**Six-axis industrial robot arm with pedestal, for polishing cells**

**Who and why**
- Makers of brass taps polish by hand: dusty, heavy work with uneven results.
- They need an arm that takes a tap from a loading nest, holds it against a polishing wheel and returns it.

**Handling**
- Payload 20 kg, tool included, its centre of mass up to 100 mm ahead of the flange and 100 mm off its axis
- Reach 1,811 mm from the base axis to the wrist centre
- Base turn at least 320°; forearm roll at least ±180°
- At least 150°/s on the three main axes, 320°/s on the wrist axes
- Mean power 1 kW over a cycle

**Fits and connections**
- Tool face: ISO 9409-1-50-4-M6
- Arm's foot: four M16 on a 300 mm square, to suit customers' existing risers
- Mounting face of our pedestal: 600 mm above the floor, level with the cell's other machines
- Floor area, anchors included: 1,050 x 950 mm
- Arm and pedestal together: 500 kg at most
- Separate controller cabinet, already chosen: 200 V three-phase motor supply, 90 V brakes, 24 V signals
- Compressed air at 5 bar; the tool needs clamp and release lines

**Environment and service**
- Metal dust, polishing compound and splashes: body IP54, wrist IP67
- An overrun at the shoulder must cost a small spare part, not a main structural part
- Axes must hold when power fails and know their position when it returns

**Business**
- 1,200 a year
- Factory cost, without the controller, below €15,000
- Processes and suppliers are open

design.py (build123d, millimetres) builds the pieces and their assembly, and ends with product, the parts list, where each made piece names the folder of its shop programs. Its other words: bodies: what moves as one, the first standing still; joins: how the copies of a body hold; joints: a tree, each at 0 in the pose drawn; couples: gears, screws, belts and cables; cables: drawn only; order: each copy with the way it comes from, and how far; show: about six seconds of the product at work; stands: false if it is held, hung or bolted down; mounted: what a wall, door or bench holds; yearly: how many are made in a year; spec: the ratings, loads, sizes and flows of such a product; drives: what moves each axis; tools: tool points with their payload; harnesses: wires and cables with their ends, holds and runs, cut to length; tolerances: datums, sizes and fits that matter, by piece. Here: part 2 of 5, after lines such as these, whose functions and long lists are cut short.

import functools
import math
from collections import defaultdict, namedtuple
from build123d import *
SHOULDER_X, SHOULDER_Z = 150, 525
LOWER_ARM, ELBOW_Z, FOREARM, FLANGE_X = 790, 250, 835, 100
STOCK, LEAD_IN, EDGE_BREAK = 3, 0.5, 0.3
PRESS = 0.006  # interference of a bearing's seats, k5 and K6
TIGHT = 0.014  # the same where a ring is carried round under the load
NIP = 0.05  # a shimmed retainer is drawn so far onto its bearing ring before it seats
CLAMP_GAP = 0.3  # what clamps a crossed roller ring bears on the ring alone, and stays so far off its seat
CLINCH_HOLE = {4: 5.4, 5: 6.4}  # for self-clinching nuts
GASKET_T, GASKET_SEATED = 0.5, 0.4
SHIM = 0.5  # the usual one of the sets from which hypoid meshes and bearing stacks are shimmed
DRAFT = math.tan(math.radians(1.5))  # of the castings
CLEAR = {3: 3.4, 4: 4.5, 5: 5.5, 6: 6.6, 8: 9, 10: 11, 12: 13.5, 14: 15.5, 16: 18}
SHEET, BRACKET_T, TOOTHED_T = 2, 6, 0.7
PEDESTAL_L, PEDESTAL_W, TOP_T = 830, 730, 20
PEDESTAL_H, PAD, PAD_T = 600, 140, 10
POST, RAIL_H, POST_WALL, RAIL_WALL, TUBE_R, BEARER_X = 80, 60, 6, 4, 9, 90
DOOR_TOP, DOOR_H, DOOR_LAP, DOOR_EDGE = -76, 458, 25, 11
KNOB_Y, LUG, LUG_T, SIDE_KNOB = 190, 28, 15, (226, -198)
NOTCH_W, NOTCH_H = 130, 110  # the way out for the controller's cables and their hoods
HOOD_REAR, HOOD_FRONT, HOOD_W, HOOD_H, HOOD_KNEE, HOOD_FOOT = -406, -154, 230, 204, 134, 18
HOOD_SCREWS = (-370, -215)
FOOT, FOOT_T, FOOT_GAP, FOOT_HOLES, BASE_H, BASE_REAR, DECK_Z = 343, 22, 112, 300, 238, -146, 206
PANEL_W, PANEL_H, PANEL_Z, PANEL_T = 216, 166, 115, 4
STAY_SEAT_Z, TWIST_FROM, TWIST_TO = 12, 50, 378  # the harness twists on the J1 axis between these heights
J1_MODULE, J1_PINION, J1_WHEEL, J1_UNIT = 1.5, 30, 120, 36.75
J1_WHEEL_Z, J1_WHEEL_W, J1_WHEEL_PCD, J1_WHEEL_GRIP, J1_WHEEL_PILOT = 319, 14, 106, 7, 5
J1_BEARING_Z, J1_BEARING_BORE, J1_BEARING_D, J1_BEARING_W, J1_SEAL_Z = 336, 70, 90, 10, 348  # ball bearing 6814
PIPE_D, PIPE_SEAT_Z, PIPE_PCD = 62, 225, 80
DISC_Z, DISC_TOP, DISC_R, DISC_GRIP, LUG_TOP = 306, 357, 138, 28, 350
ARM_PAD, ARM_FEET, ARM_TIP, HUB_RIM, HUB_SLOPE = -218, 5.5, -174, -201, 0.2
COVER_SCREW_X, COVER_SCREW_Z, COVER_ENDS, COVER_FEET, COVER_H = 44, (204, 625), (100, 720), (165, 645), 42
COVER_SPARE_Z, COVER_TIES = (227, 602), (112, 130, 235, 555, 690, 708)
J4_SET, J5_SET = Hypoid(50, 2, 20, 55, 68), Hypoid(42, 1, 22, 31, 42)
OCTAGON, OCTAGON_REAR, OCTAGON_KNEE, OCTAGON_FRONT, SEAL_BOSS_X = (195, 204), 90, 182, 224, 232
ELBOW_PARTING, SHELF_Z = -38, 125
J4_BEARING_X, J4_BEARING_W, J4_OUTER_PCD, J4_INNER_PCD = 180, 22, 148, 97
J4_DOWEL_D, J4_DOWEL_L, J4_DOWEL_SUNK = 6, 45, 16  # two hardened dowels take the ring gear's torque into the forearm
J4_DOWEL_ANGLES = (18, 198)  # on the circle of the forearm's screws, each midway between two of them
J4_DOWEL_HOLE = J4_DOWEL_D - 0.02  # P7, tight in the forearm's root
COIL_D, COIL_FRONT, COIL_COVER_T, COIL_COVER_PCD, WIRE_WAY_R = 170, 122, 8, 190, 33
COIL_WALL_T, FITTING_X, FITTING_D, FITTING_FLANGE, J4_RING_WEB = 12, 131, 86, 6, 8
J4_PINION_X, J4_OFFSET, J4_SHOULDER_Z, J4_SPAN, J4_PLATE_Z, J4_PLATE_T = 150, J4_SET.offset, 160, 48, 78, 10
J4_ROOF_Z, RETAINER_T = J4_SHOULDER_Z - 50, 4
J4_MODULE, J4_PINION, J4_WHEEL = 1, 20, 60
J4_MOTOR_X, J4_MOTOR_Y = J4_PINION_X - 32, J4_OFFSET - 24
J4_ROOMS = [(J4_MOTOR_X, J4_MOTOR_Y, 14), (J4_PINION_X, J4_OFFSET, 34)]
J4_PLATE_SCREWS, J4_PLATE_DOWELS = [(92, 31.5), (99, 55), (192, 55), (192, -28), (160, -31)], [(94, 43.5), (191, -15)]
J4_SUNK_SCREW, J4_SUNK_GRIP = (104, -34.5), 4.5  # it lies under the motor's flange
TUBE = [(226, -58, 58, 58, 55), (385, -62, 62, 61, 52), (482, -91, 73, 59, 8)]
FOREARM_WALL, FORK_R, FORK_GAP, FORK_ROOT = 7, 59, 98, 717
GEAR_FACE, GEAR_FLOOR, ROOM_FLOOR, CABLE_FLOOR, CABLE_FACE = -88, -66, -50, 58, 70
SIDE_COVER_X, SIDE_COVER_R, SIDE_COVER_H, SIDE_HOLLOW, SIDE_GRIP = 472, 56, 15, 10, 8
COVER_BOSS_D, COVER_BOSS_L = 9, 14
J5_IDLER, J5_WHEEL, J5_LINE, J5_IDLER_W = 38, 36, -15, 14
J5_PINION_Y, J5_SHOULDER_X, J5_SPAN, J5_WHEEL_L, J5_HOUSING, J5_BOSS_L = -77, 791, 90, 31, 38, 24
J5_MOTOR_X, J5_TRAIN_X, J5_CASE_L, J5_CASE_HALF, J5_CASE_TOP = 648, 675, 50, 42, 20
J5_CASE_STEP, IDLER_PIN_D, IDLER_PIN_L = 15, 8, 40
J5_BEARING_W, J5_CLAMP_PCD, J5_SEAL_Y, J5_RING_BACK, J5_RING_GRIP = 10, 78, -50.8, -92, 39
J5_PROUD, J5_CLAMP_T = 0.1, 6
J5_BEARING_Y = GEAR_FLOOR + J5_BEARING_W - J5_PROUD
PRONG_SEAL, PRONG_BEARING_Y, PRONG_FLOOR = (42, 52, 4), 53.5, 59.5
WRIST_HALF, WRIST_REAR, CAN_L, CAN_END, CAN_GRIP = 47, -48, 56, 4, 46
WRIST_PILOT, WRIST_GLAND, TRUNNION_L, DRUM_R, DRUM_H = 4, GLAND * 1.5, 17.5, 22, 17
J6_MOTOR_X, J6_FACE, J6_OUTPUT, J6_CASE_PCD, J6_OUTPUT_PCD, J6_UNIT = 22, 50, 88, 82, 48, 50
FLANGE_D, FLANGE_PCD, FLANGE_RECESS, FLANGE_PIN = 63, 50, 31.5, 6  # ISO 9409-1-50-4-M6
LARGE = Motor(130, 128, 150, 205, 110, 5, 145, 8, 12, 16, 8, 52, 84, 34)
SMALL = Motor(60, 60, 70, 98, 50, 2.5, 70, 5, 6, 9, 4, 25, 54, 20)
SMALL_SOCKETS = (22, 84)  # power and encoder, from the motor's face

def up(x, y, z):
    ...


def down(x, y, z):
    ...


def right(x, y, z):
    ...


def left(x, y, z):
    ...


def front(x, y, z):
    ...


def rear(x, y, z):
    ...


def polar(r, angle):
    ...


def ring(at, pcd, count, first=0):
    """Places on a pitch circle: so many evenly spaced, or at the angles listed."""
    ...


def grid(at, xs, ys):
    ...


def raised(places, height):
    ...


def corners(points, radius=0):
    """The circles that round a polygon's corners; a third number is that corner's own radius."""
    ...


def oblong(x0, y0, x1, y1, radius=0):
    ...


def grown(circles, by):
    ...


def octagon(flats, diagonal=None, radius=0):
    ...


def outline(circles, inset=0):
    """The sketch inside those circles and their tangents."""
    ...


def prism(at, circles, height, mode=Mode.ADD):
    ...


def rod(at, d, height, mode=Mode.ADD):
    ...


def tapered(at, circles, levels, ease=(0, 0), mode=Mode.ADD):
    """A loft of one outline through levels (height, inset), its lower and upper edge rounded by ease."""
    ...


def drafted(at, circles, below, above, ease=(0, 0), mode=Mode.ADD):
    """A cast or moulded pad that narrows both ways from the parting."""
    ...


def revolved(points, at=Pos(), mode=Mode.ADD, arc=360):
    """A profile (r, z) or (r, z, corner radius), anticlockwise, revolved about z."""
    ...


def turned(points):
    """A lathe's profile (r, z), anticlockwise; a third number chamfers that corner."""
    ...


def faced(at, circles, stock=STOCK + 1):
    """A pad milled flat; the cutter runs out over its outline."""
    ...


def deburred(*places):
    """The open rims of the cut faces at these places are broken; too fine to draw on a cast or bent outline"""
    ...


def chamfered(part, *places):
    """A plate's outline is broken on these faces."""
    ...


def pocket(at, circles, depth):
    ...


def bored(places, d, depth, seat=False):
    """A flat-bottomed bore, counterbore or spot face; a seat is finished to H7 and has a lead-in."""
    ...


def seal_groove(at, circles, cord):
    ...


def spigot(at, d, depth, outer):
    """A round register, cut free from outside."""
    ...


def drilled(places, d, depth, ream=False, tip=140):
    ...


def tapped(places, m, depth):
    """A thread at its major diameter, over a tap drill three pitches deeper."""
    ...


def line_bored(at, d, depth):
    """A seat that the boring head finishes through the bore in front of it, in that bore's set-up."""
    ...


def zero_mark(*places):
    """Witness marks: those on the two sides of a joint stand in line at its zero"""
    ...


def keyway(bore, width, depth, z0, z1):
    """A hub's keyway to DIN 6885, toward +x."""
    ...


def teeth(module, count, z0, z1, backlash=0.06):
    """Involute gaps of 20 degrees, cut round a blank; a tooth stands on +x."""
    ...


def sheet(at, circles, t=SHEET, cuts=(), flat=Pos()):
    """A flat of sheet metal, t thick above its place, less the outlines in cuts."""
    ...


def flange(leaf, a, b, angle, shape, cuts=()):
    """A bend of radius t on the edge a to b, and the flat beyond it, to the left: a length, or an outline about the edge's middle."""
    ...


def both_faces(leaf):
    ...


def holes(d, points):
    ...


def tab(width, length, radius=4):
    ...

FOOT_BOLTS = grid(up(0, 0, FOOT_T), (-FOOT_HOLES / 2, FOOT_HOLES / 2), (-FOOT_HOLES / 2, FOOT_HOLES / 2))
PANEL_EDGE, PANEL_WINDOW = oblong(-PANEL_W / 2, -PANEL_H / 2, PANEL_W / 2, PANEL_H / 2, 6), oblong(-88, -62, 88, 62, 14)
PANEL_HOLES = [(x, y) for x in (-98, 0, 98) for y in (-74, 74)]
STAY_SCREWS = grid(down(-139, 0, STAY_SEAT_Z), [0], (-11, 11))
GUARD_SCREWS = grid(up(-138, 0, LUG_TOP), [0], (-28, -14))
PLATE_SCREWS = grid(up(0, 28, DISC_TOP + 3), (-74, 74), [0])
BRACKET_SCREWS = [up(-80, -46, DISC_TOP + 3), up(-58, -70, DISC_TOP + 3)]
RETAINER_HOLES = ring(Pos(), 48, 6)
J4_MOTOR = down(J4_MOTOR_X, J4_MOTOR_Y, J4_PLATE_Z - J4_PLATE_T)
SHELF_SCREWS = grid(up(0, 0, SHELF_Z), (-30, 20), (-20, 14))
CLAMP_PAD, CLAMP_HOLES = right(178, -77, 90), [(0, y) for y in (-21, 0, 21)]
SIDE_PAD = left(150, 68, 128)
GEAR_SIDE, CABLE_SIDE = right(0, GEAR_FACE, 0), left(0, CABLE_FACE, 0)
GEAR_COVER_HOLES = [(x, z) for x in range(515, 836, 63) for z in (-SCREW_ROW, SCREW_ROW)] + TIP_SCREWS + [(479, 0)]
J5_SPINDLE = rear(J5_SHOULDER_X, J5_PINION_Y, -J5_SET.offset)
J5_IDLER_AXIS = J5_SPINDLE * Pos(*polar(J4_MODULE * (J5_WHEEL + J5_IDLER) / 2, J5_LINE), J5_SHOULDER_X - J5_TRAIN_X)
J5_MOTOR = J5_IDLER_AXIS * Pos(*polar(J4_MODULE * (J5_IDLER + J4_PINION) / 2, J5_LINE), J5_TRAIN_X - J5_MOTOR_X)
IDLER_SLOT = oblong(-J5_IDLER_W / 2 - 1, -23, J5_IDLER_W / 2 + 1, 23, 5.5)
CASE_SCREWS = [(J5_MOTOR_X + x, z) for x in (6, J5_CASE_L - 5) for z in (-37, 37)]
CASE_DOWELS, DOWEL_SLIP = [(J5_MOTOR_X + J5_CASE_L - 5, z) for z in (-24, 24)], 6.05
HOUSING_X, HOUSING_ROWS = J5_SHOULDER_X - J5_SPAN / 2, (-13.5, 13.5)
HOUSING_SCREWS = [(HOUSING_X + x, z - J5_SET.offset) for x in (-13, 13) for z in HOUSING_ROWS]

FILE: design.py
HOUSING_DOWELS = [(HOUSING_X, z - J5_SET.offset) for z in HOUSING_ROWS]
J5_CLAMP_HOLES = [polar(J5_CLAMP_PCD / 2, 15 + 45 * k) for k in range(8)]
PRONG_MOUNT = left(FORK_ROOT + 4, CABLE_FLOOR + STOCK, -31) * Rot(0, 0, 90)
AIR_PORTS = grid(down(440, 0, -62), [0], (-14, 14))
J4_DOWELS = ring(Pos(), J4_INNER_PCD, J4_DOWEL_ANGLES)


def tube_sections(wall=0):
    """Sections at even steps, flowing from the round tube into the fork's box."""
    sections = []
    for k in range(15):
        x = TUBE[0][0] + (TUBE[2][0] - TUBE[0][0]) * k / 14
        a, b = TUBE[:2] if x <= TUBE[1][0] else TUBE[1:]
        f = (x - a[0]) / (b[0] - a[0])
        f = f if a is TUBE[0] else f * f * (3 - 2 * f)
        y0, y1, half, r = (u + (v - u) * f for u, v in zip(a[1:], b[1:]))
        y0, y1, half = y0 + wall, y1 - wall, half - wall
        points = [(y0 + 1.2, -half), (y1 - 1.2, -half), (y1, 0, 0), (y1 - 1.2, half), (y0 + 1.2, half), (y0, 0, 0)]
        sections.append(front(x, 0, 0) * outline(corners(points, max(r - wall, 6))))
    return sections


@functools.cache
def forearm_skin():
    x, y0, y1, half, r = TUBE[2]
    with BuildPart() as part:
        loft(tube_sections())
        extrude(tube_sections()[-1], FOREARM - x, dir=(1, 0, 0))
        revolved([(0, y0), (half, y0 + 1.2, r), (half, y1 - 1.2, r), (0, y1)], left(FOREARM, 0, 0) * Rot(0, 0, -90), arc=180)
        rod(front(J4_BEARING_X + J4_BEARING_W - STOCK, 0, 0), 115, 30)
        drafted(up(432, -4, 50), oblong(-24, -22, 24, 22, 8), 0, 14, (0, 2))
        drafted(down(440, 0, -50), [(0, -14, 13), (0, 14, 13)], 0, 12)
    return part.part


@functools.cache
def forearm_room():
    """The tube's hollow, the motor room, the gear and cable pockets and the fork's gap."""
    with BuildPart() as part:
        loft(tube_sections(FOREARM_WALL)[1:-1])
        rod(front(160, 0, 0), 76, 100)
        prism(left(0, ROOM_FLOOR + STOCK, 0), oblong(458, -52, FORK_ROOT - 8, 52, 8), CABLE_FLOOR - ROOM_FLOOR - STOCK)
        prism(left(0, 40, 0), oblong(486, -44, FORK_ROOT - 8, 44, 8), 60)
        prism(left(0, CABLE_FLOOR + STOCK, 0), [(660, 0, 43), (FOREARM, 0, 43)], 40)
        prism(right(0, GEAR_FLOOR - STOCK, 0), [(522, 32, 10), (522, -32, 10), (FOREARM, 0, 42)], 50)
        prism(up(0, 0, -90), oblong(FORK_ROOT, -FORK_GAP / 2, 960, FORK_GAP / 2, 22), 180)
        for p in GEAR_COVER_HOLES:  # bosses that keep the cable cover's threads blind
            rod(CABLE_SIDE * Pos(*p), COVER_BOSS_D, -COVER_BOSS_L, Mode.SUBTRACT)
    return part.part


@functools.cache
def forearm_casting():
    return forearm_skin() - forearm_room()


def make_forearm():
    root, floor = rear(J4_BEARING_X + J4_BEARING_W, 0, 0), right(0, GEAR_FLOOR, 0)
    with BuildPart() as part:
        add(forearm_casting())
        faced(GEAR_SIDE, oblong(460, -64, 898, 64))
        tapped([GEAR_SIDE * Pos(*p) * Rot(0, 0, 45) for p in GEAR_COVER_HOLES], 4, 9)
        pocket(GEAR_SIDE, [(J5_TRAIN_X, 0, 44), (FOREARM, 0, 44)], GEAR_FLOOR - GEAR_FACE)
        bored(floor * Pos(FOREARM, 0), 70, J5_BEARING_Y - GEAR_FLOOR, seat=True)
        bored(right(FOREARM, J5_BEARING_Y, 0), 62, J5_SEAL_Y - J5_BEARING_Y, seat=True)
        bored(right(FOREARM, J5_SEAL_Y, 0), 55, 3)
        tapped([floor * Pos(FOREARM + x, z) for x, z in J5_CLAMP_HOLES], 3, 11)
        boss = oblong(-J5_BOSS_L / 2 - 2, -J5_HOUSING / 2 - 2, J5_BOSS_L / 2 + 2, J5_HOUSING / 2 + 2, 4.5)
        for side in (-1, 1):
            pocket(floor * Pos(HOUSING_X + side * (J5_SPAN - J5_BOSS_L) / 2, -J5_SET.offset), boss, 9)
        pocket(floor * Pos(J5_TRAIN_X, 3 - J5_SET.offset), IDLER_SLOT, 9)
        pocket(floor * Pos(J5_TRAIN_X, J5_IDLER_AXIS.position.Z), IDLER_SLOT, ROOM_FLOOR - GEAR_FLOOR + 1)
        tapped([floor * Pos(*p) for p in HOUSING_SCREWS], 5, 11.5)
        drilled([floor * Pos(*p) for p in HOUSING_DOWELS], 6, 9, ream=True)
        faced(CABLE_SIDE, oblong(440, -64, 898, 64))
        pocket(left(0, ROOM_FLOOR + 4, 0), oblong(J5_MOTOR_X - 12, -43, FORK_ROOT - 9, 43, 11), 4)
        tapped([left(x, ROOM_FLOOR, z) for x, z in CASE_SCREWS], 5, 11.5)
        drilled([left(x, ROOM_FLOOR, z) for x, z in CASE_DOWELS], 6, 9, ream=True)
        bored(left(FOREARM, PRONG_FLOOR + 3, 0), 64, 3)
        bored(left(FOREARM, PRONG_FLOOR, 0), 51.7, 12, seat=True)
        line_bored(right(FOREARM, FORK_GAP / 2 - 1, 0), 52 - PRESS, 12.5)  # no shoulder: this bearing floats
        tapped([PRONG_MOUNT], 5, 8)
        tapped(grid(up(432, -4, 64), (-15, 15), (-13, 13)), 4, 6)
        zero_mark(up(SEAL_BOSS_X + 6, 0, TUBE[0][3]), up(FOREARM, FORK_GAP / 2 + 4, FORK_R))
        tapped([CABLE_SIDE * Pos(*p) for p in GEAR_COVER_HOLES], 4, 9)
        faced(root, [(0, 0, 60)])
        spigot(root, 110, 23, 120)
        bored(root, 80, 48, seat=True)
        tapped(ring(root, J4_INNER_PCD, 10), 5, 17)
        drilled([root * at for at in J4_DOWELS], J4_DOWEL_HOLE, J4_DOWEL_SUNK + 1, ream=True)
        tapped(AIR_PORTS, 12, 15)
    return part.part


def side_outline():
    return oblong(SIDE_COVER_X - FOREARM, -SIDE_COVER_R, 0, SIDE_COVER_R, 16)[::3][::-1] + [(0, 0, SIDE_COVER_R)]


SIDE_HOLES = [(x - FOREARM, z) for x, z in GEAR_COVER_HOLES]
SIDE_PLUGS = [up(-310, 18, SIDE_COVER_H - 1), *grid(up(0, 0, SIDE_COVER_H - 1), (-181, 14), (-29, 29))]


@functools.cache
def side_cover_casting():
    """One pattern serves both sides of the fork; its origin lies on the J5 axis."""
    with BuildPart() as part:
        tapered(Pos(), side_outline(), [(-2, 0.3), (SIDE_HOLLOW, 0), (SIDE_HOLLOW + 0.5, 0), (SIDE_COVER_H, 11)], (0, 12))
        tapered(Pos(), side_outline(), [(-2, 12), (SIDE_HOLLOW, 12.4)], (0, 2), Mode.SUBTRACT)
        for at in SIDE_PLUGS:
            drafted(at * Pos(0, 0, -2), [(0, 0, 7)], 5, 0, (1, 0))
    return part.part


def make_cable_side_cover():
    with BuildPart() as part:
        add(side_cover_casting())
        faced(down(0, 0, 0), oblong(SIDE_COVER_X - FOREARM - 2, -58, 58, 58), 3)
        drilled([down(x, y, 0) for x, y in SIDE_HOLES], CLEAR[4], SIDE_COVER_H)
        bored([up(x, y, SIDE_COVER_H) for x, y in SIDE_HOLES], 8, SIDE_COVER_H - SIDE_GRIP)
        deburred(down(0, 0, 0))
    return part.part


def make_gear_side_cover():
    with BuildPart() as part:
        add(make_cable_side_cover())
        bored(raised(SIDE_PLUGS, 1), 10, 1)
        tapped(SIDE_PLUGS, 6, 10)
    return part.part


def make_side_gasket():
    with BuildPart() as part:
        window = oblong(486 - FOREARM, -44, 0, 44, 8)[::3][::-1] + [(0, 0, 44)]
        sheet(Pos(), side_outline(), GASKET_T, [window, *holes(CLEAR[4], SIDE_HOLES)])
    return part.part


# ---------------------------------------------------------------- Wrist

J6_MOTOR = rear(J6_MOTOR_X, 0, 0)
J6_CASE = front(J6_FACE, 0, 0)
WRIST_GEAR_SEAT, WRIST_TRUNNION_SEAT = right(0, 3.5 - WRIST_HALF, 0), left(0, WRIST_HALF - 3.5, 0)
J5_HUB_SCREWS, J5_HUB_DOWELS = ring(Pos(), 34, (45, 90, 135, 225, 270, 315)), ring(Pos(), 34, 2)
TRUNNION_HOLES = [polar(14.5, 45 + 90 * k) for k in range(4)]
CAN_SEAT, CAN_HOLES = rear(WRIST_REAR, 0, 0), [(x, y) for x in (-12, 12) for y in (-38.5, 38.5)]
CAN_ROOM = corners([(s * x, s * y) for s in (1, -1) for x, y in [(42, -17), (42, 17), (26, 33), (-26, 33)]], 5)


@functools.cache
def wrist_skin():
    facets = [(WRIST_HALF - 0.6, -20), (WRIST_HALF, 0, 0), (WRIST_HALF - 0.6, 20), (19.5, WRIST_HALF), (-19.5, WRIST_HALF)]
    with BuildPart() as part:
        prism(front(WRIST_REAR - 5, 0, 0), corners([(s * y, s * z, *r) for s in (1, -1) for y, z, *r in facets], 12), J6_FACE - WRIST_REAR + 10)
        rod(right(0, WRIST_HALF + 5, 0), 66, 2 * WRIST_HALF + 10)
        drafted(Pos(), oblong(WRIST_REAR - STOCK, -WRIST_HALF - STOCK, J6_FACE + STOCK, WRIST_HALF + STOCK), 60, 60, mode=Mode.INTERSECT)
        for side in (up(0, 0, WRIST_HALF), down(0, 0, -WRIST_HALF)):
            for x in (-26, 10):
                drafted(side * Pos(x, 0, -2), [(0, 0, 13)], 0, 5, (0, 2))
    return part.part


@functools.cache
def wrist_room():
    """The room of the J6 motor."""
    with BuildPart() as part:
        prism(J6_MOTOR * Pos(0, 0, 2), oblong(-32.5, -32.5, 32.5, 32.5, 12), 100)
        rod(front(0, 0, 0), 46, 85)
    return part.part


@functools.cache
def wrist_casting():
    return wrist_skin() - wrist_room()


def make_wrist_housing():
    with BuildPart() as part:
        add(wrist_casting())
        faced(J6_CASE, [(0, 0, 52)])
        bored(J6_CASE, 72, 7, seat=True)
        bored(J6_CASE * Pos(0, 0, -7), SMALL.pilot, 24, seat=True)
        tapped(ring(J6_CASE, J6_CASE_PCD, 8, 22.5), 5, 12)
        faced(CAN_SEAT, [(0, 0, 52)])
        pocket(J6_MOTOR * Pos(0, 0, 3), oblong(-31, -31, 31, 31, 10.5), 3)
        pocket(CAN_SEAT, [(26, 0, 6.5), (34.5, 0, 6.5)], -WRIST_REAR)  # the wires' way from the trunnion
        tapped(ring(J6_MOTOR, SMALL.pcd, 4, 45), SMALL.screw, 12)
        tapped([CAN_SEAT * Pos(*p) for p in CAN_HOLES], 4, 10)
        for seat, d in ((WRIST_GEAR_SEAT, 50), (WRIST_TRUNNION_SEAT, 40)):
            faced(seat * Pos(0, 0, WRIST_PILOT), [(0, 0, 35)])
            bored(seat * Pos(0, 0, WRIST_PILOT), d + 0.03, WRIST_PILOT, seat=True)
        tapped([WRIST_GEAR_SEAT * at for at in J5_HUB_SCREWS], 6, 13)
        drilled([WRIST_GEAR_SEAT * at for at in J5_HUB_DOWELS], 6, 8, ream=True)
        tapped([WRIST_TRUNNION_SEAT * Pos(*p) for p in TRUNNION_HOLES], 4, 13)
        bored(WRIST_TRUNNION_SEAT, 18, 12)
        zero_mark(up(0, WRIST_HALF - 4, 33), up(J6_FACE - 4, 0, WRIST_HALF))
    return part.part


@functools.cache
def motor_can_skin():
    with BuildPart() as part:
        tapered(Pos(), octagon(2 * WRIST_HALF, radius=12), [(-2, 0), (CAN_L, 3)], (0, 4))
    return part.part


@functools.cache
def motor_can_casting():
    with BuildPart() as part:
        add(motor_can_skin())
        drafted(up(0, 0, -2), CAN_ROOM, 0, CAN_L - CAN_END + 2, (0, 2), Mode.SUBTRACT)
    return part.part


def make_motor_can():
    """A faceted cup, its rim on z = 0."""
    with BuildPart() as part:
        add(motor_can_casting())
        faced(down(0, 0, 0), [(0, 0, 52)], 3)
        drilled([down(x, y, 0) for x, y in CAN_HOLES], CLEAR[4], CAN_GRIP + 1)
        bored([up(x, y, CAN_L) for x, y in CAN_HOLES], 7.5, CAN_L - CAN_GRIP)
    return part.part


def make_can_gasket():
    with BuildPart() as part:
        sheet(Pos(), octagon(2 * WRIST_HALF - 1, radius=12), GASKET_T, [CAN_ROOM, *holes(CLEAR[4], CAN_HOLES)])
    return part.part


TOOL_FACE = up(0, 0, FLANGE_X - J6_OUTPUT)


def make_tool_flange():
    t, r = FLANGE_X - J6_OUTPUT, FLANGE_RECESS / 2
    with BuildPart() as part:
        turned([(8, -2), (11.99, -2, 0.5), (11.99, 0), (FLANGE_D / 2, 0, 0.5), (FLANGE_D / 2, t, 0.5), (r, t, 0.5), (r, t - 6), (8, t - 6)])
        bored(ring(TOOL_FACE, J6_OUTPUT_PCD, 8, 22.5), 8, 4.5)
        drilled(ring(TOOL_FACE * Pos(0, 0, -4.5), J6_OUTPUT_PCD, 8, 22.5), CLEAR[4], t - 4)
        tapped(ring(TOOL_FACE, FLANGE_PCD, 4, 45), 6, t + 2)
        drilled(ring(TOOL_FACE, FLANGE_PCD, [90]), FLANGE_PIN, t + 2, ream=True)
        zero_mark(left(0, FLANGE_D / 2, t / 2))
    return part.part




def make_j1_pipe():
    r, flange_top = PIPE_D / 2 - 0.02, 4
    with BuildPart() as part:
        turned([(28, -18, 1), (r, -18, 0.5), (r, 0), (46, 0), (46, flange_top), (r, flange_top), (r, 134, 1), (28, 134, 1)])
        drilled(ring(down(0, 0, 0), PIPE_PCD, 4, 45), CLEAR[5], flange_top + 1)
    return part.part


def tip_radius(module, count):
    return module * (count + 2) / 2


J1_WHEEL_HOLES = ring(down(0, 0, 0), 144, 3, 30)  # for the screws of the milling and hobbing fixtures


def make_j1_centre_gear():
    """Its bearing is pressed onto the hub on the bench; the screws to the reducer's sleeve pass outside the bearing."""
    tip, seat, shoulder = tip_radius(J1_MODULE, J1_WHEEL), (J1_BEARING_BORE + TIGHT) / 2, J1_BEARING_Z - J1_WHEEL_Z
    bore, top, recess = PIPE_D / 2 + 1, shoulder + J1_BEARING_W, J1_WHEEL_PILOT + 1
    hub = [(37.5, J1_WHEEL_W), (37.5, shoulder), (seat, shoulder), (seat, top, LEAD_IN), (bore, top, 0.5)]
    with BuildPart() as part:
        turned([(43, 0, LEAD_IN), (tip, 0), (tip, J1_WHEEL_W), *hub, (bore, recess), (43, recess)])
        bored(ring(up(0, 0, J1_WHEEL_W), J1_WHEEL_PCD, 6), 10, J1_WHEEL_W - J1_WHEEL_GRIP)
        drilled(ring(down(0, 0, 0), J1_WHEEL_PCD, 6), CLEAR[5], J1_WHEEL_GRIP + 1)
        drilled(J1_WHEEL_HOLES, CLEAR[8], J1_WHEEL_W + 1)
        teeth(J1_MODULE, J1_WHEEL, 0, J1_WHEEL_W)
    return part.part


def make_j1_pinion():
    """On the motor's shaft, with z counted from the motor's face; the nut lies in its end."""
    tip, r, seat = tip_radius(J1_MODULE, J1_PINION), LARGE.shaft / 2, LARGE.reach + 1
    with BuildPart() as part:
        turned([(r, LARGE.collar, 0.5), (17, LARGE.collar, 1), (17, 51, 1), (tip, 51), (tip, 68), (14, 68, 0.5), (14, seat), (r, seat)])
        keyway(LARGE.shaft, 5, 2.3, LARGE.collar, seat)
        teeth(J1_MODULE, J1_PINION, 51, 68)
    return part.part


def make_j4_pinion():
    tip, r = tip_radius(J4_MODULE, J4_PINION), SMALL.shaft / 2
    with BuildPart() as part:
        turned([(r, SMALL.collar, 0.3), (8.5, SMALL.collar, 0.5), (8.5, 21), (tip, 21), (tip, 33), (r, 33)])
        keyway(SMALL.shaft, 3, 1.4, SMALL.collar, 33)
        teeth(J4_MODULE, J4_PINION, 21, 33)
    return part.part


def make_j4_spur_wheel():
    """Its hub, on z = 0, clamps the inner rings of the pinion's bearings."""
    tip = tip_radius(J4_MODULE, J4_WHEEL)
    with BuildPart() as part:
        turned([(7, 0, 0.5), (11.2, 0, 0.3), (11.2, 12, 1), (tip, 12), (tip, 22), (7, 22)])
        keyway(14, 5, 2.3, 0, 22)
        teeth(J4_MODULE, J4_WHEEL, 12, 22)
    return part.part


def collar(bore, d, length):
    with BuildPart() as part:
        turned([(bore / 2, 0, 0.3), (d / 2, 0, 0.3), (d / 2, length, 0.3), (bore / 2, length, 0.3)])
    return part.part


def make_inner_spacer():
    return collar(17.1, 22, 8)


def make_outer_spacer():
    return collar(30, 34.8, 8)


def make_shaft_spacer():
    return collar(12.1, 17, J5_SPAN - 40)


def make_bearing_retainer():
    """Its flange seats on z = 0; its spigot presses the outer rings through a shim, which is picked to the measured stack."""
    nose = J4_SPAN + SHIM - NIP - (J4_SHOULDER_Z - J4_ROOF_Z)
    with BuildPart() as part:
        turned([(14.5, nose), (17.4, nose, 0.3), (17.4, 0), (30, 0, 0.3), (30, RETAINER_T, 0.3), (14.5, RETAINER_T, 0.3)])
        drilled(raised(RETAINER_HOLES, RETAINER_T), CLEAR[4], RETAINER_T + 1)
    return part.part


J4_PLATE_EDGE, J4_PLATE_SEAL = corners([(86, -41.5, 20), (200, -41.5), (200, 63), (86, 63)], 8), grown(J4_ROOMS, 3.6)
J4_COVER_SCREWS = grid(down(0, 55, J4_PLATE_Z - J4_PLATE_T), (118, 178), [0])


def make_j4_ring_shim():
    dowels = holes(CLEAR[J4_DOWEL_D], [tuple(at.position)[:2] for at in J4_DOWELS])
    with BuildPart() as part:
        sheet(Pos(), [(0, 0, 56)], SHIM, [[(0, 0, 40.3)], *holes(CLEAR[5], [polar(J4_INNER_PCD / 2, 36 * k) for k in range(10)]), *dowels])
    return part.part


def make_j4_motor_plate():
    """In the elbow's frame: it closes the gear room, metal to metal over an O-ring; two dowels set the spur pair's centres."""
    under = J4_PLATE_Z - J4_PLATE_T
    with BuildPart() as part:
        sheet(up(0, 0, under), J4_PLATE_EDGE, J4_PLATE_T, [[(J4_MOTOR_X, J4_MOTOR_Y, 13)]])
        bored(J4_MOTOR, SMALL.pilot, 3, seat=True)
        tapped(ring(J4_MOTOR, SMALL.pcd, 4, 45) + J4_COVER_SCREWS, SMALL.screw, J4_PLATE_T + 2)
        bored(down(*J4_SUNK_SCREW, under), 9.5, J4_PLATE_T - J4_SUNK_GRIP)
        drilled([down(x, y, under) for x, y in [*J4_PLATE_SCREWS, J4_SUNK_SCREW]], CLEAR[5], J4_PLATE_T + 1)
        drilled([down(x, y, under) for x, y in J4_PLATE_DOWELS], DOWEL_SLIP, J4_PLATE_T + 1.5, ream=True)
        seal_groove(up(0, 0, J4_PLATE_Z), J4_PLATE_SEAL, 2)
    return part.part


WIRE_WAY, COIL_WALL_SCREWS = down(WIRE_WAY_R, 0, 0), ring(down(0, 0, 0), 71, 4, 45)

def make_pipe_fitting():
    """z runs forward from the coil wall. Its nose centres ring gear, bearing and forearm before their screws go in through its flange."""
    r, seat = FITTING_D / 2 - 0.03, J4_BEARING_X - J4_RING_WEB - FITTING_X
    nose = [(39.98, seat), (39.98, 75), (38.85, 75), (38.85, 77), (39.98, 77), (39.98, 81, 1), (27.5, 81)]
    with BuildPart() as part:
        turned([(27.5, 0, 0.5), (41, 0), (41, WRIST_GLAND), (r, WRIST_GLAND, 0.4), (r, seat - FITTING_FLANGE), (54, seat - FITTING_FLANGE), (54, seat), *nose])
        drilled(ring(down(0, 0, seat - FITTING_FLANGE), J4_INNER_PCD, 10), CLEAR[5], FITTING_FLANGE + 1)
        drilled([WIRE_WAY], 8.5, 82)
        tapped(COIL_WALL_SCREWS, 4, 9)
    return part.part


def make_coil_wall():
    """It parts the oil room from the cable coil and carries the seal's track; it comes off to reach the forearm's screws."""
    r, floor = FITTING_D / 2, FITTING_X - COIL_FRONT
    with BuildPart() as part:
        turned([(27.6, 0, 0.3), (75, 0, 1), (75, COIL_WALL_T, 0.5), (r, COIL_WALL_T, 0.5), (r, floor), (27.6, floor)])
        drilled(COIL_WALL_SCREWS, CLEAR[4], floor + 1)
        drilled([WIRE_WAY * Pos(1, 0)], 10, floor + 1)
    return part.part


def make_j4_pipe():
    """Pressed into the fitting from the front, up to its collar."""
    with BuildPart() as part:
        turned([(25, -51, 0.5), (27.48, -51, 1), (27.48, 40), (27.545, 41), (27.545, 81), (28.3, 81), (28.3, 126), (25, 126, 1)])
    return part.part


COIL_HOLES = [polar(COIL_COVER_PCD / 2, 22.5 + 45 * k) for k in range(8)]


def make_coil_gasket():
    with BuildPart() as part:
        sheet(Pos(), octagon(*OCTAGON, 20), GASKET_T, [[(0, 0, COIL_D / 2 + 2)], *holes(CLEAR[5], COIL_HOLES)])
    return part.part


def make_coil_cover():
    with BuildPart() as part:
        sheet(Pos(), octagon(*OCTAGON, 20), COIL_COVER_T, [[(0, 0, 31)]])
        drilled([up(*p, COIL_COVER_T) for p in COIL_HOLES], CLEAR[5], COIL_COVER_T + 1)
        bored(up(0, 0, COIL_COVER_T), 72, 6, seat=True)
    return part.part


CASE_EDGE, CASE_SEAT = oblong(J5_MOTOR_X, -J5_CASE_HALF, J5_MOTOR_X + J5_CASE_L, J5_CASE_HALF), right(0, ROOM_FLOOR, 0)
CASE_MOUTH, CASE_SEAL = CASE_SEAT * Pos(J5_TRAIN_X, J5_IDLER_AXIS.position.Z), grown(IDLER_SLOT, 2.8)
CASE_HEADS = [left(x, J5_CASE_TOP - J5_CASE_STEP * (x > J5_TRAIN_X), z) for x, z in CASE_SCREWS]
IDLER_PIN = J5_IDLER_AXIS * down(0, 0, J5_TRAIN_X - J5_MOTOR_X - J5_CASE_L)


def make_j5_gear_case():
    """In the forearm's frame: it carries the J5 motor, holds the idler's pin at both ends, and seats metal to metal over an O-ring."""
    top, height = left(0, J5_CASE_TOP, 0), J5_CASE_TOP - ROOM_FLOOR
    with BuildPart() as part:
        prism(CASE_SEAT, CASE_EDGE, -height)
        pocket(CASE_MOUTH, IDLER_SLOT, 30)
        seal_groove(CASE_MOUTH, CASE_SEAL, 2)
        drilled([CASE_SEAT * Pos(*p) for p in CASE_DOWELS], DOWEL_SLIP, 10, ream=True)
        pocket(top * Pos(J5_TRAIN_X, 0), oblong(-12, -52, 33, 52, 8.5), J5_CASE_STEP)  # top and flank are relieved to save weight
        pocket(top * Pos(J5_TRAIN_X, 0, -J5_CASE_STEP), oblong(-12, -52, 12, -19, 8.5), 28)
        pocket(CASE_SEAT * Pos(J5_TRAIN_X, 0), oblong(-12, 19, 12, 52, 8.5), 28)
        drilled([CASE_SEAT * Pos(*p) for p in CASE_SCREWS] + CASE_HEADS, CLEAR[5], height / 2 + 1)
        bored(J5_MOTOR, SMALL.pilot, 3, seat=True)
        bored(J5_MOTOR * Pos(0, 0, -3), 24, 36)
        tapped(ring(J5_MOTOR, SMALL.pcd, 4, 45), SMALL.screw, 10)
        drilled([IDLER_PIN], IDLER_PIN_D, IDLER_PIN_L + 1, ream=True)
    return part.part


def make_idler_pin():
    """The standing inner rings slide on it; only its last 13 mm are tight in the gear case."""
    slide, tight = (IDLER_PIN_D - 0.016) / 2, (IDLER_PIN_D + 0.03) / 2
    with BuildPart() as part:
        turned([(0, 0), (slide, 0, 0.5), (slide, IDLER_PIN_L - 13), (tight, IDLER_PIN_L - 13), (tight, IDLER_PIN_L, 0.5), (0, IDLER_PIN_L)])
    return part.part


def make_j5_pinion_housing():
    """In the forearm's frame: two pairs of angular contact bearings, back to back and preloaded, take the hypoid's thrust both ways."""
    half, nose, tail = J5_HOUSING / 2, J5_SPINDLE * down(0, 0, 0), J5_SPINDLE * Pos(0, 0, J5_SPAN)
    waist, top = J5_SPAN / 2 - J5_BOSS_L, [right(x, J5_PINION_Y - half, z) for x, z in HOUSING_SCREWS]
    with BuildPart() as part:
        prism(J5_SPINDLE, oblong(-half, -half, half, half), J5_SPAN)
        pocket(left(HOUSING_X, J5_PINION_Y + half, -J5_SET.offset), oblong(-waist, -30, waist, 30, 8.5), J5_PINION_Y + half - GEAR_FLOOR)
        drilled([left(x, GEAR_FLOOR, z) for x, z in HOUSING_DOWELS], DOWEL_SLIP, 9, ream=True)
        bored(top, 9, 5)
        drilled(raised(top, -5), CLEAR[5], 26)
        for mouth in (nose, tail):
            bored(mouth, 32 - PRESS, 20, seat=True)
            bored(mouth * Pos(0, 0, -20), 26, 1)
        drilled([nose * Pos(0, 0, -21)], 18.5, J5_SPAN - 41)
    return part.part


def make_j5_spur_wheel():
    """Its hub, on z = 0, clamps the inner rings of the pinion's bearings."""
    tip, rim = tip_radius(J4_MODULE, J5_WHEEL), J5_WHEEL_L - 10
    with BuildPart() as part:
        turned([(5, 0, 0.5), (8.5, 0, 0.3), (8.5, rim, 1), (tip, rim), (tip, J5_WHEEL_L), (5, J5_WHEEL_L)])
        keyway(10, 3, 1.4, 0, J5_WHEEL_L)
        teeth(J4_MODULE, J5_WHEEL, rim, J5_WHEEL_L)
    return part.part


def make_j5_idler():
    tip, seat, w = tip_radius(J4_MODULE, J5_IDLER), (19 - TIGHT) / 2, J5_IDLER_W
    with BuildPart() as part:
        turned([(seat, 0, 0.5), (tip, 0), (tip, w), (seat, w, 0.5), (seat, w - 6), (8.3, w - 6), (8.3, 6), (seat, 6)])
        teeth(J4_MODULE, J5_IDLER, 0, w)
    return part.part


J5_HUB_L = WRIST_GEAR_SEAT.position.Y - J5_BEARING_Y + J5_BEARING_W


def make_j5_hub():
    """z runs outward from the wrist housing: pilot, seal track, and a seat that is shorter than the bearing's ring, so that the ring gear clamps it."""
    shoulder, top, seat = J5_HUB_L - J5_BEARING_W, J5_HUB_L - CLAMP_GAP, 22.495
    pilot = [(0, 0), (23, 0), (23, WRIST_GLAND), (25, WRIST_GLAND, 0.4)]
    with BuildPart() as part:
        turned([*pilot, (25, shoulder), (seat, shoulder), (seat, top, 0.5), (12, top, 0.5), (12, top - 5), (0, top - 5)])
        drilled(raised(J5_HUB_SCREWS, top), CLEAR[6], top + 1)
        drilled(raised(J5_HUB_DOWELS, top), DOWEL_SLIP, top + 1.5, ream=True)
    return part.part


def make_j5_ring_shim():
    with BuildPart() as part:
        sheet(Pos(), [(0, 0, 25)], SHIM, [[(0, 0, 12.2)], *holes(CLEAR[6], [tuple(at.position)[:2] for at in J5_HUB_SCREWS + J5_HUB_DOWELS])])
    return part.part


def make_j5_clamp_ring():
    """Its land, on z = 0, closes the bearing's split outer ring; the hypoid pinion crosses it in a notch."""
    top = up(0, 0, J5_CLAMP_T)
    with BuildPart() as part:
        turned([(31, 0, 0.3), (34.8, 0), (34.8, CLAMP_GAP), (43, CLAMP_GAP, 0.3), (43, J5_CLAMP_T, 0.3), (31, J5_CLAMP_T, 0.3)])
        pocket(top * Pos(0, -J5_SET.offset), oblong(-50, -7.5, -2, 7.5, 5.5), 3.5)
        drilled([top * Pos(*p) for p in J5_CLAMP_HOLES], CLEAR[3], J5_CLAMP_T + 1)
    return part.part


TRUNNION_SHOULDER = PRONG_BEARING_Y - WRIST_TRUNNION_SEAT.position.Y


def make_trunnion():
    """z runs outward from the wrist housing: pilot, a cone that leads the lip onto the seal track, and the bearing's seat."""
    seat, track = (40 + TIGHT) / 2, PRONG_SEAL[0] / 2
    step = WRIST_PILOT + LEAD_IN
    pilot = [(9, 0, 1), (18, 0), (18, WRIST_GLAND), (seat, WRIST_GLAND, 0.4), (seat, step)]
    collar = [(track - 0.6, step), (track, step + 1), (track, TRUNNION_SHOULDER)]
    with BuildPart() as part:
        turned([*pilot, *collar, (seat, TRUNNION_SHOULDER), (seat, TRUNNION_L, 0.5), (9, TRUNNION_L, 1)])
        drilled([up(x, y, TRUNNION_L) for x, y in TRUNNION_HOLES], CLEAR[4], TRUNNION_L + 1)
    return part.part


def make_cable_drum():
    """It turns with the wrist: the J6 wires come out through its gap, are tied to its wall, and wind round it like a clock spring."""
    with BuildPart() as part:
        wall = [(DRUM_R, SHEET), (DRUM_R, DRUM_H, 0.8), (DRUM_R - 3, DRUM_H, 0.8), (DRUM_R - 3, SHEET)]
        turned([(10, 0), (29, 0, 0.5), (29, SHEET, 0.5), *wall, (10, SHEET, 0.5)])
        pocket(up(0, 0, DRUM_H), oblong(-4, -32, 32, -5, 4.5), DRUM_H - SHEET)
        drilled([up(x, y, SHEET) for x, y in TRUNNION_HOLES], CLEAR[4], SHEET + 1)
        drilled([front(DRUM_R, 0, z) for z in (4.5, 12)], 3.5, 3.5)
    return part.part


# ---------------------------------------------------------------- Covers and brackets of the arm

HOOD_LINE = [(-90, 366), (240, 366), (240, 602), (90, 602), (50, 635), (-56, 635), (-90, 598)]
COVER_EARS = [(-98, 400), (-98, 468), (248, 400), (248, 565), (170, 610)]
PLATE_Y, MOTOR_COVER_DEPTH, MOULD_WALL, MOULD_BLEND = 42, 222, 3, 2
COVER_NOTCH = [(-108, 346), (80, 346), (80, 390), (-66, 390)]  # over the J1 motor's seat: its sides cross the wall squarely and lean 3 degrees
PLATE_MOUNT = right(66, PLATE_Y - SHEET, 418) * Rot(0, 0, 90)
PLATE_WINDOW, GUARD_TAB = oblong(83, 380, 200, 446, 16), (-76, 516)


def ear(x, z):
    """A round ear at the cover's rim, reaching in toward its middle."""
    inward = (0, -10) if z > 600 else (math.copysign(10, -x), 0)
    return [(x, z, 8), (x + inward[0], z + inward[1], 9)]


def slanted(part, inset, radius):
    """The cover's slanted rear corner, blended into the walls round it."""
    corner = [(-110, -84), (-110, -240), (-32, -240)]
    prism(right(inset, 700, 0), corners(corner), 400, Mode.SUBTRACT)
    slope = Vector(corner[2][1] - corner[0][1], 0, corner[0][0] - corner[2][0])
    fillet(max(part.faces().filter_by(GeomType.PLANE), key=lambda face: face.normal_at().dot(slope)).edges(), radius)


@functools.cache
def motor_cover_skin():
    """The rim lies on z = 0, and the cover reaches toward -z."""
    with BuildPart() as part:
        drafted(Pos(), corners(HOOD_LINE, 32), MOTOR_COVER_DEPTH, 0, (22, 0))
        slanted(part, 0, MOULD_BLEND + MOULD_WALL)
        for x, z in COVER_EARS:
            drafted(Pos(), ear(x, z), MOULD_WALL, 0)
    return part.part


@functools.cache
def motor_cover_room():
    deep = MOTOR_COVER_DEPTH - MOULD_WALL
    with BuildPart() as part:
        tapered(Pos(), corners(HOOD_LINE, 32), [(-deep, MOULD_WALL + deep * DRAFT), (0, MOULD_WALL)], (22 - MOULD_WALL, 0))
        slanted(part, 3.3, MOULD_BLEND)
        tapered(Pos(), corners(COVER_NOTCH, 9), [(-142, 8), (0, 0)])
        rod([down(x, z, 0) for x, z in COVER_EARS], 5, MOULD_WALL)
    return part.part


def make_motor_cover():
    with BuildPart() as part:
        add(motor_cover_skin())
        add(motor_cover_room(), mode=Mode.SUBTRACT)
    return part.part


def make_back_plate():
    """In the turret's frame: it closes the motor cover toward the arm and stands on two feet."""
    foot = DISC_TOP + 3 + 2 * SHEET
    edge = [(-106, foot + 4, 4), (-86, foot + 4), (-86, foot), (-62, foot), (-62, foot + 4), (62, foot + 4), (62, foot), (86, foot), (86, foot + 4)]
    edge += [(256, foot + 4, 20), (256, 618, 36), (76, 618, 30), (54, 636, 30), (-57, 636, 32), (-92, 598, 32), (-92, 500, 20), (-106, 480, 10)]
    with BuildPart() as part:
        motor_window = [(x + SHOULDER_X, y + SHOULDER_Z, r) for x, y, r in octagon(LARGE.frame + 6, 176, 4)]
        fixings = holes(CLEAR[5], [GUARD_TAB]) + holes(CLINCH_HOLE[5], [(PLATE_MOUNT.position.X, PLATE_MOUNT.position.Z)])
        wall = sheet(right(0, PLATE_Y, 0), corners(edge), cuts=[motor_window, PLATE_WINDOW, *fixings, *holes(CLINCH_HOLE[4], COVER_EARS)])
        for x in (-74, 74):
            flange(wall, (x + 12, foot), (x - 12, foot), 90, tab(24, 20), holes(CLEAR[6], [(0, PLATE_Y - PLATE_SCREWS[0].position.Y - 2 * SHEET)]))
        deburred(*both_faces(wall))
    return part.part


GUARD_TOP, GUARD_BACK_X, GUARD_SIDE_Y = 534, -123, -42
GUARD_BLANKS = [rear(GUARD_BACK_X, -14, 455), rear(GUARD_BACK_X, -24, 398), right(-109, GUARD_SIDE_Y, 398)]  # fixings for a user's cables


def make_cable_guard():
    """In the turret's frame: the hood over the J1 pipe, with the window for the arm's bundle."""
    top, knee, slope = GUARD_TOP, 468, 70
    edge = [(-97, 32), (-97, -34), (-90, -34), (-90, -38), (8, -38), (8, 32), (-62, 32), (-62, 36), (-90, 36), (-90, 32)]
    with BuildPart() as part:
        roof = sheet(up(0, 0, top - SHEET), corners(edge))
        side = [(-49, 0), (49, 0), (49, 5), (54, 5), (76, 64), (76, 140, 4), (60, 140, 4), (60, 72, 3), (-38, 72, 4), (-49, 30)]
        leg = GUARD_BLANKS[2].position
        flange(roof, (8, -38), (-90, -38), -90, corners(side), holes(CLINCH_HOLE[4], [(-41 - leg.X, top - 2 * SHEET - leg.Z)]))
        flange(roof, (-90, 36), (-62, 36), -90, tab(28, 24), holes(CLINCH_HOLE[5], [(0, top - 2 * SHEET - GUARD_TAB[1])]))
        run = (top - knee) / math.sin(math.radians(slope)) - 6
        slant = flange(roof, (-97, -34), (-97, 32), -slope, run)
        start = (slant.at * Pos(0, run, -SHEET)).position.Z
        drop = start - LUG_TOP - 2 * SHEET
        wall = corners([(-33, 0), (33, 0), (33, drop - 8), (-7, drop - 8), (-7, drop), (-33, drop)])
        back = flange(slant, (-33, run), (33, run), slope - 90, wall, holes(CLINCH_HOLE[4], [(p.position.Y + 1, start - p.position.Z) for p in GUARD_BLANKS[:2]]))
        reach = back.at.position.X - 2 * SHEET - GUARD_SCREWS[0].position.X
        flange(back, (-33, drop), (-7, drop), 90, tab(26, reach + 9), holes(CLEAR[6], [(-7, reach), (7, reach)]))
    return part.part


LOOP_TONGUE, TONGUE_DROP = up(-123, -103, DISC_TOP + 3) * Rot(0, 0, 36), 28


def make_loop_bracket():
    """In the turret's frame: its eye holds the grommet over the J1 pipe, and its tongue the lower end of the shoulder loop."""
    a, b, c, d = (tuple((LOOP_TONGUE * Pos(*p)).position)[:2] for p in [(-8, 0), (8, 0), (8, 8), (-8, 24)])
    eye = [(-58, -48, 6), (-44, -32, 6), (32, -32, 31), (32, 32, 31), (-32, 32, 31), (-32, -6, 4)]
    edge = [a, b, (*c, 3), (-56, -84, 8), (-44, -68, 8), *eye, (-120, -58, 12), (*d, 8)]
    cuts = [[(0, 0, 22)], *holes(CLEAR[6], [tuple(p.position)[:2] for p in BRACKET_SCREWS])]
    with BuildPart() as part:
        plate = sheet(up(0, 0, DISC_TOP + 3), corners(edge), BRACKET_T, cuts)
        flange(plate, b, a, -TONGUE_DROP, tab(16, 32))
    return part.part


@functools.cache
def stop_dog_casting():
    with BuildPart() as part:
        drafted(up(0, 0, 2), oblong(-15, -39, 23, 39, 6), 20, 0, (2, 0))
        loft([up(0, 0, -17) * outline(oblong(-13, -17, 21, 17, 4)), up(0, 0, -62) * outline(oblong(6, -15.5, 20, 15.5, 4))])
    return part.part


def make_stop_dog():
    """The wedge under the turret's rear lug; z = 0 is its seat."""
    with BuildPart() as part:
        add(stop_dog_casting())
        faced(Pos(), oblong(-17, -41, 25, 41), 3)
        drilled(grid(Pos(), [0], (-28, 28)), CLEAR[8], 19)
        bored(grid(down(0, 0, -19), [0], (-28, 28)), 16, 3)
    return part.part


def make_arm_cable_cover():
    """In the lower arm's frame: a channel of five facets with two feet."""
    (z0, z1), (f0, f1) = COVER_ENDS, COVER_FEET
    middle, half, crest, facet = (z0 + z1) / 2, (z1 - z0) / 2, 11, 20
    with BuildPart() as part:
        roof = sheet(right(0, ARM_PAD - COVER_H + SHEET, middle), oblong(-crest, -half, crest, half))
        for s in (1, -1):
            slots = [[(s * (middle - z), 8, 2.5), (s * (middle - z), 12, 2.5)] for z in COVER_TIES]
            bevel = flange(roof, (s * crest, s * half), (s * crest, -s * half), -45, facet, slots)
            drop = ARM_PAD - 2 * SHEET - (bevel.at * Pos(0, facet, -SHEET)).position.Y
            a, b = sorted(s * (middle - z) for z in (f0, f1))
            side = [(-half, 0), (half, 0), (half, drop - 4), (b, drop - 4), (b, drop), (a, drop), (a, drop - 4), (-half, drop - 4)]
            wall = flange(bevel, (-half, facet), (half, facet), -45, corners(side))
            reach = COVER_SCREW_X - abs(wall.at.position.X) - 2 * SHEET
            screws = holes(CLEAR[6], [(s * ((f0 + f1) / 2 - z), reach) for z in COVER_SCREW_Z + COVER_SPARE_Z])
            foot = flange(wall, (a, drop), (b, drop), 90, tab(b - a, reach + 10, 8), screws)
        deburred(*both_faces(foot))
    return part.part


def make_elbow_clamp():
    """On the casing's right side: its finger holds the end of the elbow loop."""
    edge = [(-11, -31, 5), (16, -31, 5), (16, 22, 6), (41, 22, 6), (55, 60, 4), (42, 65, 4), (31.5, 36, 3), (-11, 36, 5)]
    with BuildPart() as part:
        sheet(Pos(), corners(edge), BRACKET_T, holes(CLEAR[6], CLAMP_HOLES))
    return part.part


OUTLET_MOUNT = down(150, 104, 148) * Rot(0, 0, -90)


def make_outlet_cover():
    """In the elbow's frame: a channel over the harness's branch, with the tool socket in its outer wall."""
    with BuildPart() as part:
        seat = sheet(SIDE_PAD, corners([(-44, -18), (40, -18), (40, 12, 4), (-44, 12, 4)]), cuts=holes(CLEAR[6], [(-20, 0), (20, 0)]))
        roof = flange(seat, (40, -18), (-44, -18), 90, 50, holes(CLINCH_HOLE[5], [(-2, 32)]))
        windows = [[(0, 42, 10.1)], *holes(13, [(-22, 18), (18, 18)])]
        flange(roof, (-42, 50), (42, 50), 90, tab(84, 62, 8), windows)
    return part.part


def make_j4_motor_cover():
    """In the elbow's frame: it hangs from the motor plate on two screws of its own, and ends 2 short of the casing's web."""
    top, low = (J4_PLATE_Z - J4_PLATE_T - k * SHEET for k in (2, 4))
    with BuildPart() as part:
        edge = corners([(88, -53), (151, -53), (155, -50), (199, 44), (201, low), (185, low), (185, top), (106, top), (106, low), (88, low)])
        wall = sheet(right(0, 40, 0), edge, cuts=holes(24, [(J4_MOTOR_X, J4_MOTOR.position.Z - z) for z in SMALL_SOCKETS]))
        flange(wall, (106, top), (185, top), -90, tab(79, 22), holes(CLEAR[5], [(p.position.X - 145.5, p.position.Y - 42) for p in J4_COVER_SCREWS]))
        flange(wall, (151, -53), (88, -53), 90, 92)
        flange(wall, (199, 44), (155, -50), 90, 92)
    return part.part


VALVE_WALL = right(0, 36, 0)
VALVE_HOLES, BOX_HOLES, MANIFOLD_HOLES = [(-148, 150), (-97, 218)], [(-168, 240), (-86, 334)], [(-104, 62), (-104, 88)]
VALVE_LEAD, BOX_GLANDS = (-122, 190), {16: (-127, 304), 12: (-127, 268)}  # by thread
GLAND_SEATS = {m: VALVE_WALL * down(*p, 0) for m, p in BOX_GLANDS.items()}
BRACKET_MOUNT, TERMINALS_DEEP = VALVE_WALL * down(-20, 230, -BRACKET_T) * Rot(0, 0, -45), 48


def make_valve_bracket():
    """In the elbow's frame: an upright plate on the casing's shelf."""
    foot = SHELF_Z + 2 * BRACKET_T
    edge = [(-44, foot), (34, foot), (34, foot + 8, 3), (74, 180, 10), (74, 420, 10), (-45, 420, 10), (-78, 348, 10), (-178, 348, 6)]
    edge += [(-178, 228, 6), (-158, 140, 6), (-116, 110, 10), (-116, 50, 6), (-92, 50, 6), (-92, foot + 8, 10), (-44, foot + 8, 3)]
    with BuildPart() as part:
        wall = sheet(VALVE_WALL * Pos(0, 0, -BRACKET_T), corners(edge), BRACKET_T, holes(25, [VALVE_LEAD, *BOX_GLANDS.values()]))
        flange(wall, (34, foot), (-44, foot), 90, tab(78, 61), holes(CLEAR[6], [(-5 - p.position.X, 30 - p.position.Y) for p in SHELF_SCREWS]))
        tapped([VALVE_WALL * Pos(*p) for p in VALVE_HOLES + BOX_HOLES + MANIFOLD_HOLES], 4, BRACKET_T + 2)
        tapped([BRACKET_MOUNT], 5, BRACKET_T + 2)
        deburred(*both_faces(wall))
    return part.part


SUPPLY_PORT, MANIFOLD_PORTS = left(-104, 36, 24), [rear(-116, 24, z) for z in (24, 42)]


def make_air_manifold():
    """In the elbow's frame: the arm's air line ends here; the second port vents the valves."""
    with BuildPart() as part:
        prism(VALVE_WALL, oblong(-116, 12, -92, 96), 24)
        drilled([VALVE_WALL * Pos(x, z, 24) for x, z in MANIFOLD_HOLES], CLEAR[4], 25)
        tapped([SUPPLY_PORT], 5, 11)
        drilled([left(-104, 36, 42)], 4.2, 14)
        tapped(MANIFOLD_PORTS, 5, 9)
    return part.part


SOCKET_PLACES, SOCKET_SPANS = [(62, -4), (8, -8)], (130, 83)  # between the screws of a size 24B and a size 10B housing
BATTERY_PLACE, BATTERY_SCREWS = (-52, -18), [(x, y) for x in (-31, 31) for y in (-31, 31)]
BOARD_PLACE, BOARD_L, BOARD_W, BOARD_HOLES = (-58, 40), 54, 30, [(-22, 0), (22, 0)]
AIR_INLET, EARTH_STUD = (25, 51), (0, 54)


def shifted(points, by):
    return [(x + by[0], y + by[1]) for x, y in points]


def socket_holes(span):
    return [(x, y) for x in (-16, 16) for y in (-span / 2, span / 2)]


SOCKET_SCREWS = [p for at, span in zip(SOCKET_PLACES, SOCKET_SPANS) for p in shifted(socket_holes(span), at)]


def make_connector_panel():
    windows = [oblong(x - 17.5, y - span / 2 + 11.5, x + 17.5, y + span / 2 - 11.5, 3) for (x, y), span in zip(SOCKET_PLACES, SOCKET_SPANS)]
    windows += [oblong(*shifted([(-29, -29)], BATTERY_PLACE)[0], *shifted([(29, 29)], BATTERY_PLACE)[0], 14)]
    with BuildPart() as part:
        cuts = windows + holes(CLEAR[6], PANEL_HOLES) + holes(12.5, [AIR_INLET])
        sheet(Pos(), PANEL_EDGE, PANEL_T, cuts)
        face = up(0, 0, PANEL_T)
        screws = shifted(BATTERY_SCREWS, BATTERY_PLACE) + SOCKET_SCREWS
        tapped([face * Pos(*p) for p in screws], 4, PANEL_T + 2)
        tapped([face * Pos(*EARTH_STUD)], 5, PANEL_T + 2)
        drilled([face * Pos(*p) for p in shifted(BOARD_HOLES, BOARD_PLACE)], 4.2, PANEL_T + 1)
    return part.part


def make_panel_gasket():
    with BuildPart() as part:
        sheet(Pos(), PANEL_EDGE, GASKET_T, [PANEL_WINDOW, *holes(CLEAR[6], PANEL_HOLES)])
    return part.part


def make_cable_stay():
    """In the base's frame: it lies just over the floor, and the harness is tied to its upright end on the J1 axis."""
    side = [(-148, -20, 5), (-130, -20, 5), (-116, -8, 8), (6, -8)]
    with BuildPart() as part:
        edge = corners(side + [(x, -y, *r) for x, y, *r in side[::-1]])
        bar = sheet(up(0, 0, STAY_SEAT_Z - BRACKET_T), edge, BRACKET_T, holes(CLEAR[5], [tuple(at.position)[:2] for at in STAY_SCREWS]))
        flange(bar, (6, 8), (6, -8), 90, tab(16, TWIST_FROM - STAY_SEAT_Z + 2))
    return part.part


def make_backup_board():
    with BuildPart() as part:
        sheet(Pos(), oblong(-BOARD_L / 2, -BOARD_W / 2, BOARD_L / 2, BOARD_W / 2), 1.6, holes(3.2, BOARD_HOLES))
    return part.part


# ---------------------------------------------------------------- Pedestal

POST_X, POST_Y, POST_H = (PEDESTAL_L - POST) / 2, (PEDESTAL_W - POST) / 2, PEDESTAL_H - TOP_T - PAD_T
DOOR_SCREW_Z = (DOOR_TOP - 22, DOOR_TOP - DOOR_H + 22)
RAIL_Z = (-TOP_T - RAIL_H / 2, DOOR_TOP - DOOR_H - 10)
DOOR_HOLES = [(side * (PEDESTAL_L / 2 - POST + DOOR_LAP - DOOR_EDGE), z) for side in (-1, 1) for z in DOOR_SCREW_Z]
KNOB_HOLES = [(y, z + side * (RAIL_H + LUG) / 2) for y in (-KNOB_Y, KNOB_Y) for z, side in zip(RAIL_Z, (-1, 1))]
DOOR_FACES = up(0, DOOR_TOP - DOOR_H / 2, SHEET), down(0, DOOR_TOP - DOOR_H / 2, 0)
HOOD_FEET = grid(up(0, 0, 0), HOOD_SCREWS, (-HOOD_W / 2 - 10, HOOD_W / 2 + 10))


def box_tube(w, h, wall, length):
    with BuildPart() as part:
        with BuildSketch():
            RectangleRounded(w, h, TUBE_R)
            RectangleRounded(w - 2 * wall, h - 2 * wall, TUBE_R - wall, mode=Mode.SUBTRACT)
        extrude(amount=length)
    return part.part


def make_post():
    inset, heights = POST / 2 - DOOR_LAP + DOOR_EDGE, [z + TOP_T + POST_H for z in DOOR_SCREW_Z]
    with BuildPart() as part:
        add(box_tube(POST, POST, POST_WALL, POST_H))
        tapped([left(-inset, POST / 2, z) for z in heights], 6, POST_WALL + 2)
    return part.part


def make_long_rail():
    return box_tube(POST, RAIL_H, RAIL_WALL, PEDESTAL_L - 2 * POST)


def make_cross_rail():
    return box_tube(POST, RAIL_H, RAIL_WALL, PEDESTAL_W - 2 * POST)


def make_floor_pad():
    with BuildPart() as part:
        sheet(Pos(), oblong(-POST / 2 - 8, -POST / 2 - 8, PAD - POST / 2 - 8, PAD - POST / 2 - 8, 8), PAD_T, holes(18, [(64, 64), (0, 0)]))
    return part.part


def make_pedestal_top():
    with BuildPart() as part:
        cable_way = oblong(-360, -60, -260, 60, 20)
        sheet(up(0, 0, -TOP_T), oblong(-PEDESTAL_L / 2, -PEDESTAL_W / 2, PEDESTAL_L / 2, PEDESTAL_W / 2, TUBE_R), TOP_T, [cable_way])
        tapped(raised(FOOT_BOLTS, -FOOT_T), 16, TOP_T + 4)
        tapped(HOOD_FEET, 6, 12)
        chamfered(part, up(0, 0, 0), down(0, 0, -TOP_T))
    return part.part


def make_door_lug():
    with BuildPart() as part:
        sheet(Pos(), oblong(-LUG / 2, -LUG / 2, LUG / 2, LUG / 2, 2), LUG_T)
        tapped([up(0, 0, LUG_T)], 6, LUG_T + 2)
    return part.part


def make_side_door():
    half = PEDESTAL_L / 2 - POST + DOOR_LAP
    with BuildPart() as part:
        sheet(Pos(), oblong(-half, DOOR_TOP - DOOR_H, half, DOOR_TOP, 3), cuts=holes(8, DOOR_HOLES) + holes(CLEAR[6], [SIDE_KNOB]))
        chamfered(part, *DOOR_FACES)
    return part.part


def make_end_door():
    half, low = PEDESTAL_W / 2 - POST, DOOR_TOP - DOOR_H
    side = [(NOTCH_W / 2, low + NOTCH_H, 25), (NOTCH_W / 2, low, 3), (half, low, 3), (half, DOOR_TOP, 3)]
    with BuildPart() as part:
        sheet(Pos(), corners(side + [(-x, z, r) for x, z, r in side[::-1]]), cuts=holes(9, KNOB_HOLES))
        chamfered(part, *DOOR_FACES)
    return part.part


HOOD_SLOPE = 50
HOOD_RUN = (HOOD_H - HOOD_KNEE) / math.tan(math.radians(HOOD_SLOPE))
